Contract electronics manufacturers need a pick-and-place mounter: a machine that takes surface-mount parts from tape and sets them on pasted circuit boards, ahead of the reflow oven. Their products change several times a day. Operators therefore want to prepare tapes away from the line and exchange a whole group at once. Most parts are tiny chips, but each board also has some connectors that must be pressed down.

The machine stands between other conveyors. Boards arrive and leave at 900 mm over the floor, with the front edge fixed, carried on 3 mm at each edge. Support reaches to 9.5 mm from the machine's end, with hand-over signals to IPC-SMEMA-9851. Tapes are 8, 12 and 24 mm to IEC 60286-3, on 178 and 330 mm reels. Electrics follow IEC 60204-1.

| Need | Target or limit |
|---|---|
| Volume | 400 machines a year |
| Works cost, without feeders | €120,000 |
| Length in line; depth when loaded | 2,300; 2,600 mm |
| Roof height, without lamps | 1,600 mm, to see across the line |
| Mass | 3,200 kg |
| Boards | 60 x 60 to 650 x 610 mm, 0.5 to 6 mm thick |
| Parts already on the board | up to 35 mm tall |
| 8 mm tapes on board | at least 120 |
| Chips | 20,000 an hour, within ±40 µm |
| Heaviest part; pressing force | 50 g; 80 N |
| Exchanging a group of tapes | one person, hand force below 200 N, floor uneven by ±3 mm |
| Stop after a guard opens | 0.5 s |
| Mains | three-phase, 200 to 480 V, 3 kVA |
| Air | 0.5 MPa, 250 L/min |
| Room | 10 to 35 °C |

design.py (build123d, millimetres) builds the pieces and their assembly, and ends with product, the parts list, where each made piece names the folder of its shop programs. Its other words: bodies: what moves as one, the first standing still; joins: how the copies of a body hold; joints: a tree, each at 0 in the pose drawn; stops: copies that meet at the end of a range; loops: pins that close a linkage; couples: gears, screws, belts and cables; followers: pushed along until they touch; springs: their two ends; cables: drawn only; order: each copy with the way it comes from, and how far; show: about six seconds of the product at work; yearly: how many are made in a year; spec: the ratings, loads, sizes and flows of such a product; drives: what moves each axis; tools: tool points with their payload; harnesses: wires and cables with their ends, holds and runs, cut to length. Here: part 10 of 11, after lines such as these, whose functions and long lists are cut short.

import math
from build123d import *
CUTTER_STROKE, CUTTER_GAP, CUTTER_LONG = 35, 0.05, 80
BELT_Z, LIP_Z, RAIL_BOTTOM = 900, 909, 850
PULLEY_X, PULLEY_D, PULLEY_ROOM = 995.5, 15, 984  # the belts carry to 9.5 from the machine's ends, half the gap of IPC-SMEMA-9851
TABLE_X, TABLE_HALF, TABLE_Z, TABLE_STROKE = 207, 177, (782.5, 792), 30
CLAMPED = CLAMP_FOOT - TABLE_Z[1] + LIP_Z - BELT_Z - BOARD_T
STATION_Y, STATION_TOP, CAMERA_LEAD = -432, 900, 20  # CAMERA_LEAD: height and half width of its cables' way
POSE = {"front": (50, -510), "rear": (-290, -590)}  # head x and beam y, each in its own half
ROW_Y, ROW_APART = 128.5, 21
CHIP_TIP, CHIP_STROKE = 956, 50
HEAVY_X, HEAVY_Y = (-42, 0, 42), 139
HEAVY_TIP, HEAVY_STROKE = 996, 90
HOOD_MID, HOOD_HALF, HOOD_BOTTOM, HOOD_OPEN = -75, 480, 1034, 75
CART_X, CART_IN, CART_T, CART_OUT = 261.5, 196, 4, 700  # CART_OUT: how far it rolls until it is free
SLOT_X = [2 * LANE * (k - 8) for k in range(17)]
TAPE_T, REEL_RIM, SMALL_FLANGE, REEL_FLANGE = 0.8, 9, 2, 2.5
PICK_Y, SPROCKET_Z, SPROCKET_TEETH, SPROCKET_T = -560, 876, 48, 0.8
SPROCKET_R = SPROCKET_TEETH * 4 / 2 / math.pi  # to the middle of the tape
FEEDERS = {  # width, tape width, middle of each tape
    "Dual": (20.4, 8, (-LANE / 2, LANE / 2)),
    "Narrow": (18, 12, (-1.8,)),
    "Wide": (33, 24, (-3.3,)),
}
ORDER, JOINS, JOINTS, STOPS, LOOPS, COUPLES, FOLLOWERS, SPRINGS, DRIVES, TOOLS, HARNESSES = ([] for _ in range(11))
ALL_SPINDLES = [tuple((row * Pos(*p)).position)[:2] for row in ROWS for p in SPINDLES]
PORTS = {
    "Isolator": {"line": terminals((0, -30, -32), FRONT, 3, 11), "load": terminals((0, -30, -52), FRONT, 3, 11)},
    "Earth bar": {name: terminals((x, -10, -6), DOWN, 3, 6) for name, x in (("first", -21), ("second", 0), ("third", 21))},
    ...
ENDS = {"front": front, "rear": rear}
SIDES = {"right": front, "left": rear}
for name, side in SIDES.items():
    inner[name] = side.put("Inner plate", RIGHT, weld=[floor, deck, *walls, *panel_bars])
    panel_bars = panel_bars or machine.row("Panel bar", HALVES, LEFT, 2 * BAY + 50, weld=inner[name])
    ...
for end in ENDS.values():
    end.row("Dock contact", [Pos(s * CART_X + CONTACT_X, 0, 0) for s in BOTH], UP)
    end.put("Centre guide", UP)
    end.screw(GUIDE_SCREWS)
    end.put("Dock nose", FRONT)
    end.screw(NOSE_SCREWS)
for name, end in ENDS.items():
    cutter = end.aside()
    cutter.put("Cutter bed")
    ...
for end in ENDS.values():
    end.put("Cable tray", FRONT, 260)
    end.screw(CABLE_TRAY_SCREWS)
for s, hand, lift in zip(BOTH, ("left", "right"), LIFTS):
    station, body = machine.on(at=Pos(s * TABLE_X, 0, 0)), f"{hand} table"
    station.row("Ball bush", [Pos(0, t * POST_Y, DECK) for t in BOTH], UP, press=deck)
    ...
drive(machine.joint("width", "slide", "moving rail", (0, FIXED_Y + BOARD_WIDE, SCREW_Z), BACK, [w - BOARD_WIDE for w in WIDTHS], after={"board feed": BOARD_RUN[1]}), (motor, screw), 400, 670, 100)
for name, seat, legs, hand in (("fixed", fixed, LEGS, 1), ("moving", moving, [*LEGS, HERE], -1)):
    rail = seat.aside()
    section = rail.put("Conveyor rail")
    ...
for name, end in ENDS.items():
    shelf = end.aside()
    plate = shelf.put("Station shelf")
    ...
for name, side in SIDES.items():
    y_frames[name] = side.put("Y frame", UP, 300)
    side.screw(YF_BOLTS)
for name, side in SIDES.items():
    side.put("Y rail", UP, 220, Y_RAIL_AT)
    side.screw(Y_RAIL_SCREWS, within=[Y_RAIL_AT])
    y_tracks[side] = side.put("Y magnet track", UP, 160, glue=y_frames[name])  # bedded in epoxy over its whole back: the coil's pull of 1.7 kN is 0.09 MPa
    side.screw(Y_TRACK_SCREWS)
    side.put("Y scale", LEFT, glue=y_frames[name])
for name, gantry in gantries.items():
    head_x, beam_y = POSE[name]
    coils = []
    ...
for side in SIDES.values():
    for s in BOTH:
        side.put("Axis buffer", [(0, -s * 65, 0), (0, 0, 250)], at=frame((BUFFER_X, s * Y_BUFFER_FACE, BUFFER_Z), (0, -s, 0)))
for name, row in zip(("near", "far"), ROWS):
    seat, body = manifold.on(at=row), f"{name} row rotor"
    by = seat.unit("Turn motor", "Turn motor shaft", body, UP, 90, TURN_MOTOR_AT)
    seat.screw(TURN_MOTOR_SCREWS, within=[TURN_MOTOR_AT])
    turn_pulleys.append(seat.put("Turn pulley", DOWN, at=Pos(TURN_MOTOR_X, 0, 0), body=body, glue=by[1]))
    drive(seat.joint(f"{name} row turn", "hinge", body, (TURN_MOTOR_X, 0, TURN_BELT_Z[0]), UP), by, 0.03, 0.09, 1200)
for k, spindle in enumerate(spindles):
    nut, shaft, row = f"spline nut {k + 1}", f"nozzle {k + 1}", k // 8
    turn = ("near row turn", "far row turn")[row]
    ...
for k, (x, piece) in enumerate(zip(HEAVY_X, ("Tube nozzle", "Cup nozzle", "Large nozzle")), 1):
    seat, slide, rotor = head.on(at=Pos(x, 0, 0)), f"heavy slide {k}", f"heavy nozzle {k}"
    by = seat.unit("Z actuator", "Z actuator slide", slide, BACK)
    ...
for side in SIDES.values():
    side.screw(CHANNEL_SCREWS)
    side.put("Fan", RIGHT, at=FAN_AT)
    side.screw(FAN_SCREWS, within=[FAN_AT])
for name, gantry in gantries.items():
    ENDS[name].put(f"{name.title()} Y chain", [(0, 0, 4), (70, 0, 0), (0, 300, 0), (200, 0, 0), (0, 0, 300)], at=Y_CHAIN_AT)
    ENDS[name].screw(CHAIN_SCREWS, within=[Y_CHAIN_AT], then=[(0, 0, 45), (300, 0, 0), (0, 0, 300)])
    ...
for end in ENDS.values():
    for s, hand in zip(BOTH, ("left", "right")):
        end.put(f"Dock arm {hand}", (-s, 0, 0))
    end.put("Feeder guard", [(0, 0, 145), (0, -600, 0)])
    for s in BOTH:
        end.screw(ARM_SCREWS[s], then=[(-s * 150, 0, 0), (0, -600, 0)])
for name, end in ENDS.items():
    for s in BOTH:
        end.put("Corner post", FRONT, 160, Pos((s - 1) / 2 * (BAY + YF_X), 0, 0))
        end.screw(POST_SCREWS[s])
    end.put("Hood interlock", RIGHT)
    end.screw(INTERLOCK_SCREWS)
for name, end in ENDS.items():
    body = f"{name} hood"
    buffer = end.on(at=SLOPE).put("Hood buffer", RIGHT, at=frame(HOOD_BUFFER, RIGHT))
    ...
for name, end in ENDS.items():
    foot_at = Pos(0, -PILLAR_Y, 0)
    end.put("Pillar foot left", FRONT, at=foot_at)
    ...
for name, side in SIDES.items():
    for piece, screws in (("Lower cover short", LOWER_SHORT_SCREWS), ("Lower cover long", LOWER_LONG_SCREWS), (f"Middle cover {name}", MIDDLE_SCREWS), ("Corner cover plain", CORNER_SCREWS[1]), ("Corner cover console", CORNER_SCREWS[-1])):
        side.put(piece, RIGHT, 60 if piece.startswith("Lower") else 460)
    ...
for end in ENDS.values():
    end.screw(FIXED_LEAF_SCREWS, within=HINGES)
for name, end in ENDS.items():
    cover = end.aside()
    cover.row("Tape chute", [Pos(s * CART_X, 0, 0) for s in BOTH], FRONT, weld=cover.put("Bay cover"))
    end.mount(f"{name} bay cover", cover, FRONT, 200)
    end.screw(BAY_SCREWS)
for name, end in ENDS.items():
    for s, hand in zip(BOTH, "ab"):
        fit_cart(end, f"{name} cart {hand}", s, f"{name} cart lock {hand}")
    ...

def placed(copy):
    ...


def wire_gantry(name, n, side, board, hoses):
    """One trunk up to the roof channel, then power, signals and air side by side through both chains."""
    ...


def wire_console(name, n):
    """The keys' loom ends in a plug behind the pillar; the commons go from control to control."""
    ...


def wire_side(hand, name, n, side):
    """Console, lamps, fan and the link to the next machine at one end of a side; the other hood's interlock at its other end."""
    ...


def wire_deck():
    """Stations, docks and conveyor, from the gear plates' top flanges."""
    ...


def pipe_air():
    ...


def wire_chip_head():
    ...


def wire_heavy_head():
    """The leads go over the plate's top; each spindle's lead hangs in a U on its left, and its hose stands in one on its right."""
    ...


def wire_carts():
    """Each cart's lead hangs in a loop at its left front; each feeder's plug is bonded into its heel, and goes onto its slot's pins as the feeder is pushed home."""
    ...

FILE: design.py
wire_gantry("rear", 2, 1, "Heavy head board-1", [("Heavy valves-1", "air", 8)])
for n, side, hand, name in zip((1, 2), (1, -1), SIDES, ENDS):
    wire_console(name, n)
    wire_side(hand, name, n, side)
wire_deck()
pipe_air()
wire_chip_head()
wire_heavy_head()
wire_carts()


# ---------------------------------------------------------------- the product

def over(name, x, y, nozzle):
    """The joint values that bring a nozzle (x, y in the head's frame) over a place of that gantry's half."""
    return {f"{name} x": x - nozzle[0] - POSE[name][0], f"{name} y": y - nozzle[1] - POSE[name][1]}


def pocket_x(kind, slot):
    """On a left-hand cart; the parts lie 1.25 beside their tape's middle, IEC 60286-3."""
    return SLOT_X[slot] + FEEDERS[kind][2][-1] + 1.25 - CART_X


def work(joint, by, travel, newtons):
    rated, = (entry["rated"] for entry in DRIVES if entry["joint"] == joint)
    return {"drive": joint, "by": by, "out": joint, "travel": travel, "newtons": newtons, "rated": rated}


def inside(copy, socket):
    """A point in a fitting's passage."""
    return placed(copy).point(PORTS[copy.rsplit("-", 1)[0]][socket].at)


PLACING_FORCE = 100  # of the heavy head
FAR_ROW = [f"nozzle {k} z" for k in range(9, 17)]
PICK_Z = SPROCKET_Z + SPROCKET_R + TAPE_T / 2 + 0.5
SHOW = [
    {"move": {"left lift": CLAMPED, **over("front", pocket_x("Dual", 8), PICK_Y, ALL_SPINDLES[8]), **over("rear", pocket_x("Wide", 1), PICK_Y, (0, HEAVY_Y)),
              "front cart a feed 9b": 15, "front cart a peel 9": 80, "rear cart a feed 2b": 45, "rear cart a peel 2": 230}, "seconds": 0.8},
    {"move": {**dict.fromkeys(FAR_ROW, CHIP_TIP - PICK_Z), "heavy 2 z": HEAVY_TIP - PICK_Z}, "seconds": 0.3},
    {"move": {**dict.fromkeys(FAR_ROW, 0), "heavy 2 z": 0}, "seconds": 0.3},
    {"move": {**over("front", 0, STATION_Y, (0, ROW_Y)), **over("rear", 0, STATION_Y, (0, HEAVY_Y)), "front cutter": CUTTER_STROKE}, "seconds": 0.5},
    {"move": {**over("front", -TABLE_X, -120, (0, ROW_Y)), "far row turn": 60, "heavy 2 turn": 90, "front cutter": 0}, "seconds": 0.6},
    {"move": dict.fromkeys(FAR_ROW, CHIP_TIP - LIP_Z - 0.5), "seconds": 0.3},
    {"move": dict.fromkeys(FAR_ROW, 0), "seconds": 0.3},
    {"move": {**over("front", CART_X, PICK_Y, (0, ROW_Y)), **over("rear", TABLE_X, 150, (0, HEAVY_Y))}, "seconds": 0.9},
    {"move": {"heavy 2 z": HEAVY_TIP - LIP_Z - 3}, "seconds": 0.3},
    {"move": {"heavy 2 z": 0}, "seconds": 0.3},
    {"move": {"left lift": 0, "front x": 0, "front y": 0, "rear x": 0, "rear y": 0}, "seconds": 0.7},
    {"move": {"board feed": 900, **dict.fromkeys(("fixed belt", "moving belt"), round(math.degrees(900 / (PULLEY_D / 2 + 1))))}, "seconds": 1},
    {"move": {"front hood": HOOD_OPEN}, "seconds": 1.2},
]

product = {
    "name": "Modular pick-and-place mounter",
    "yearly": 400,
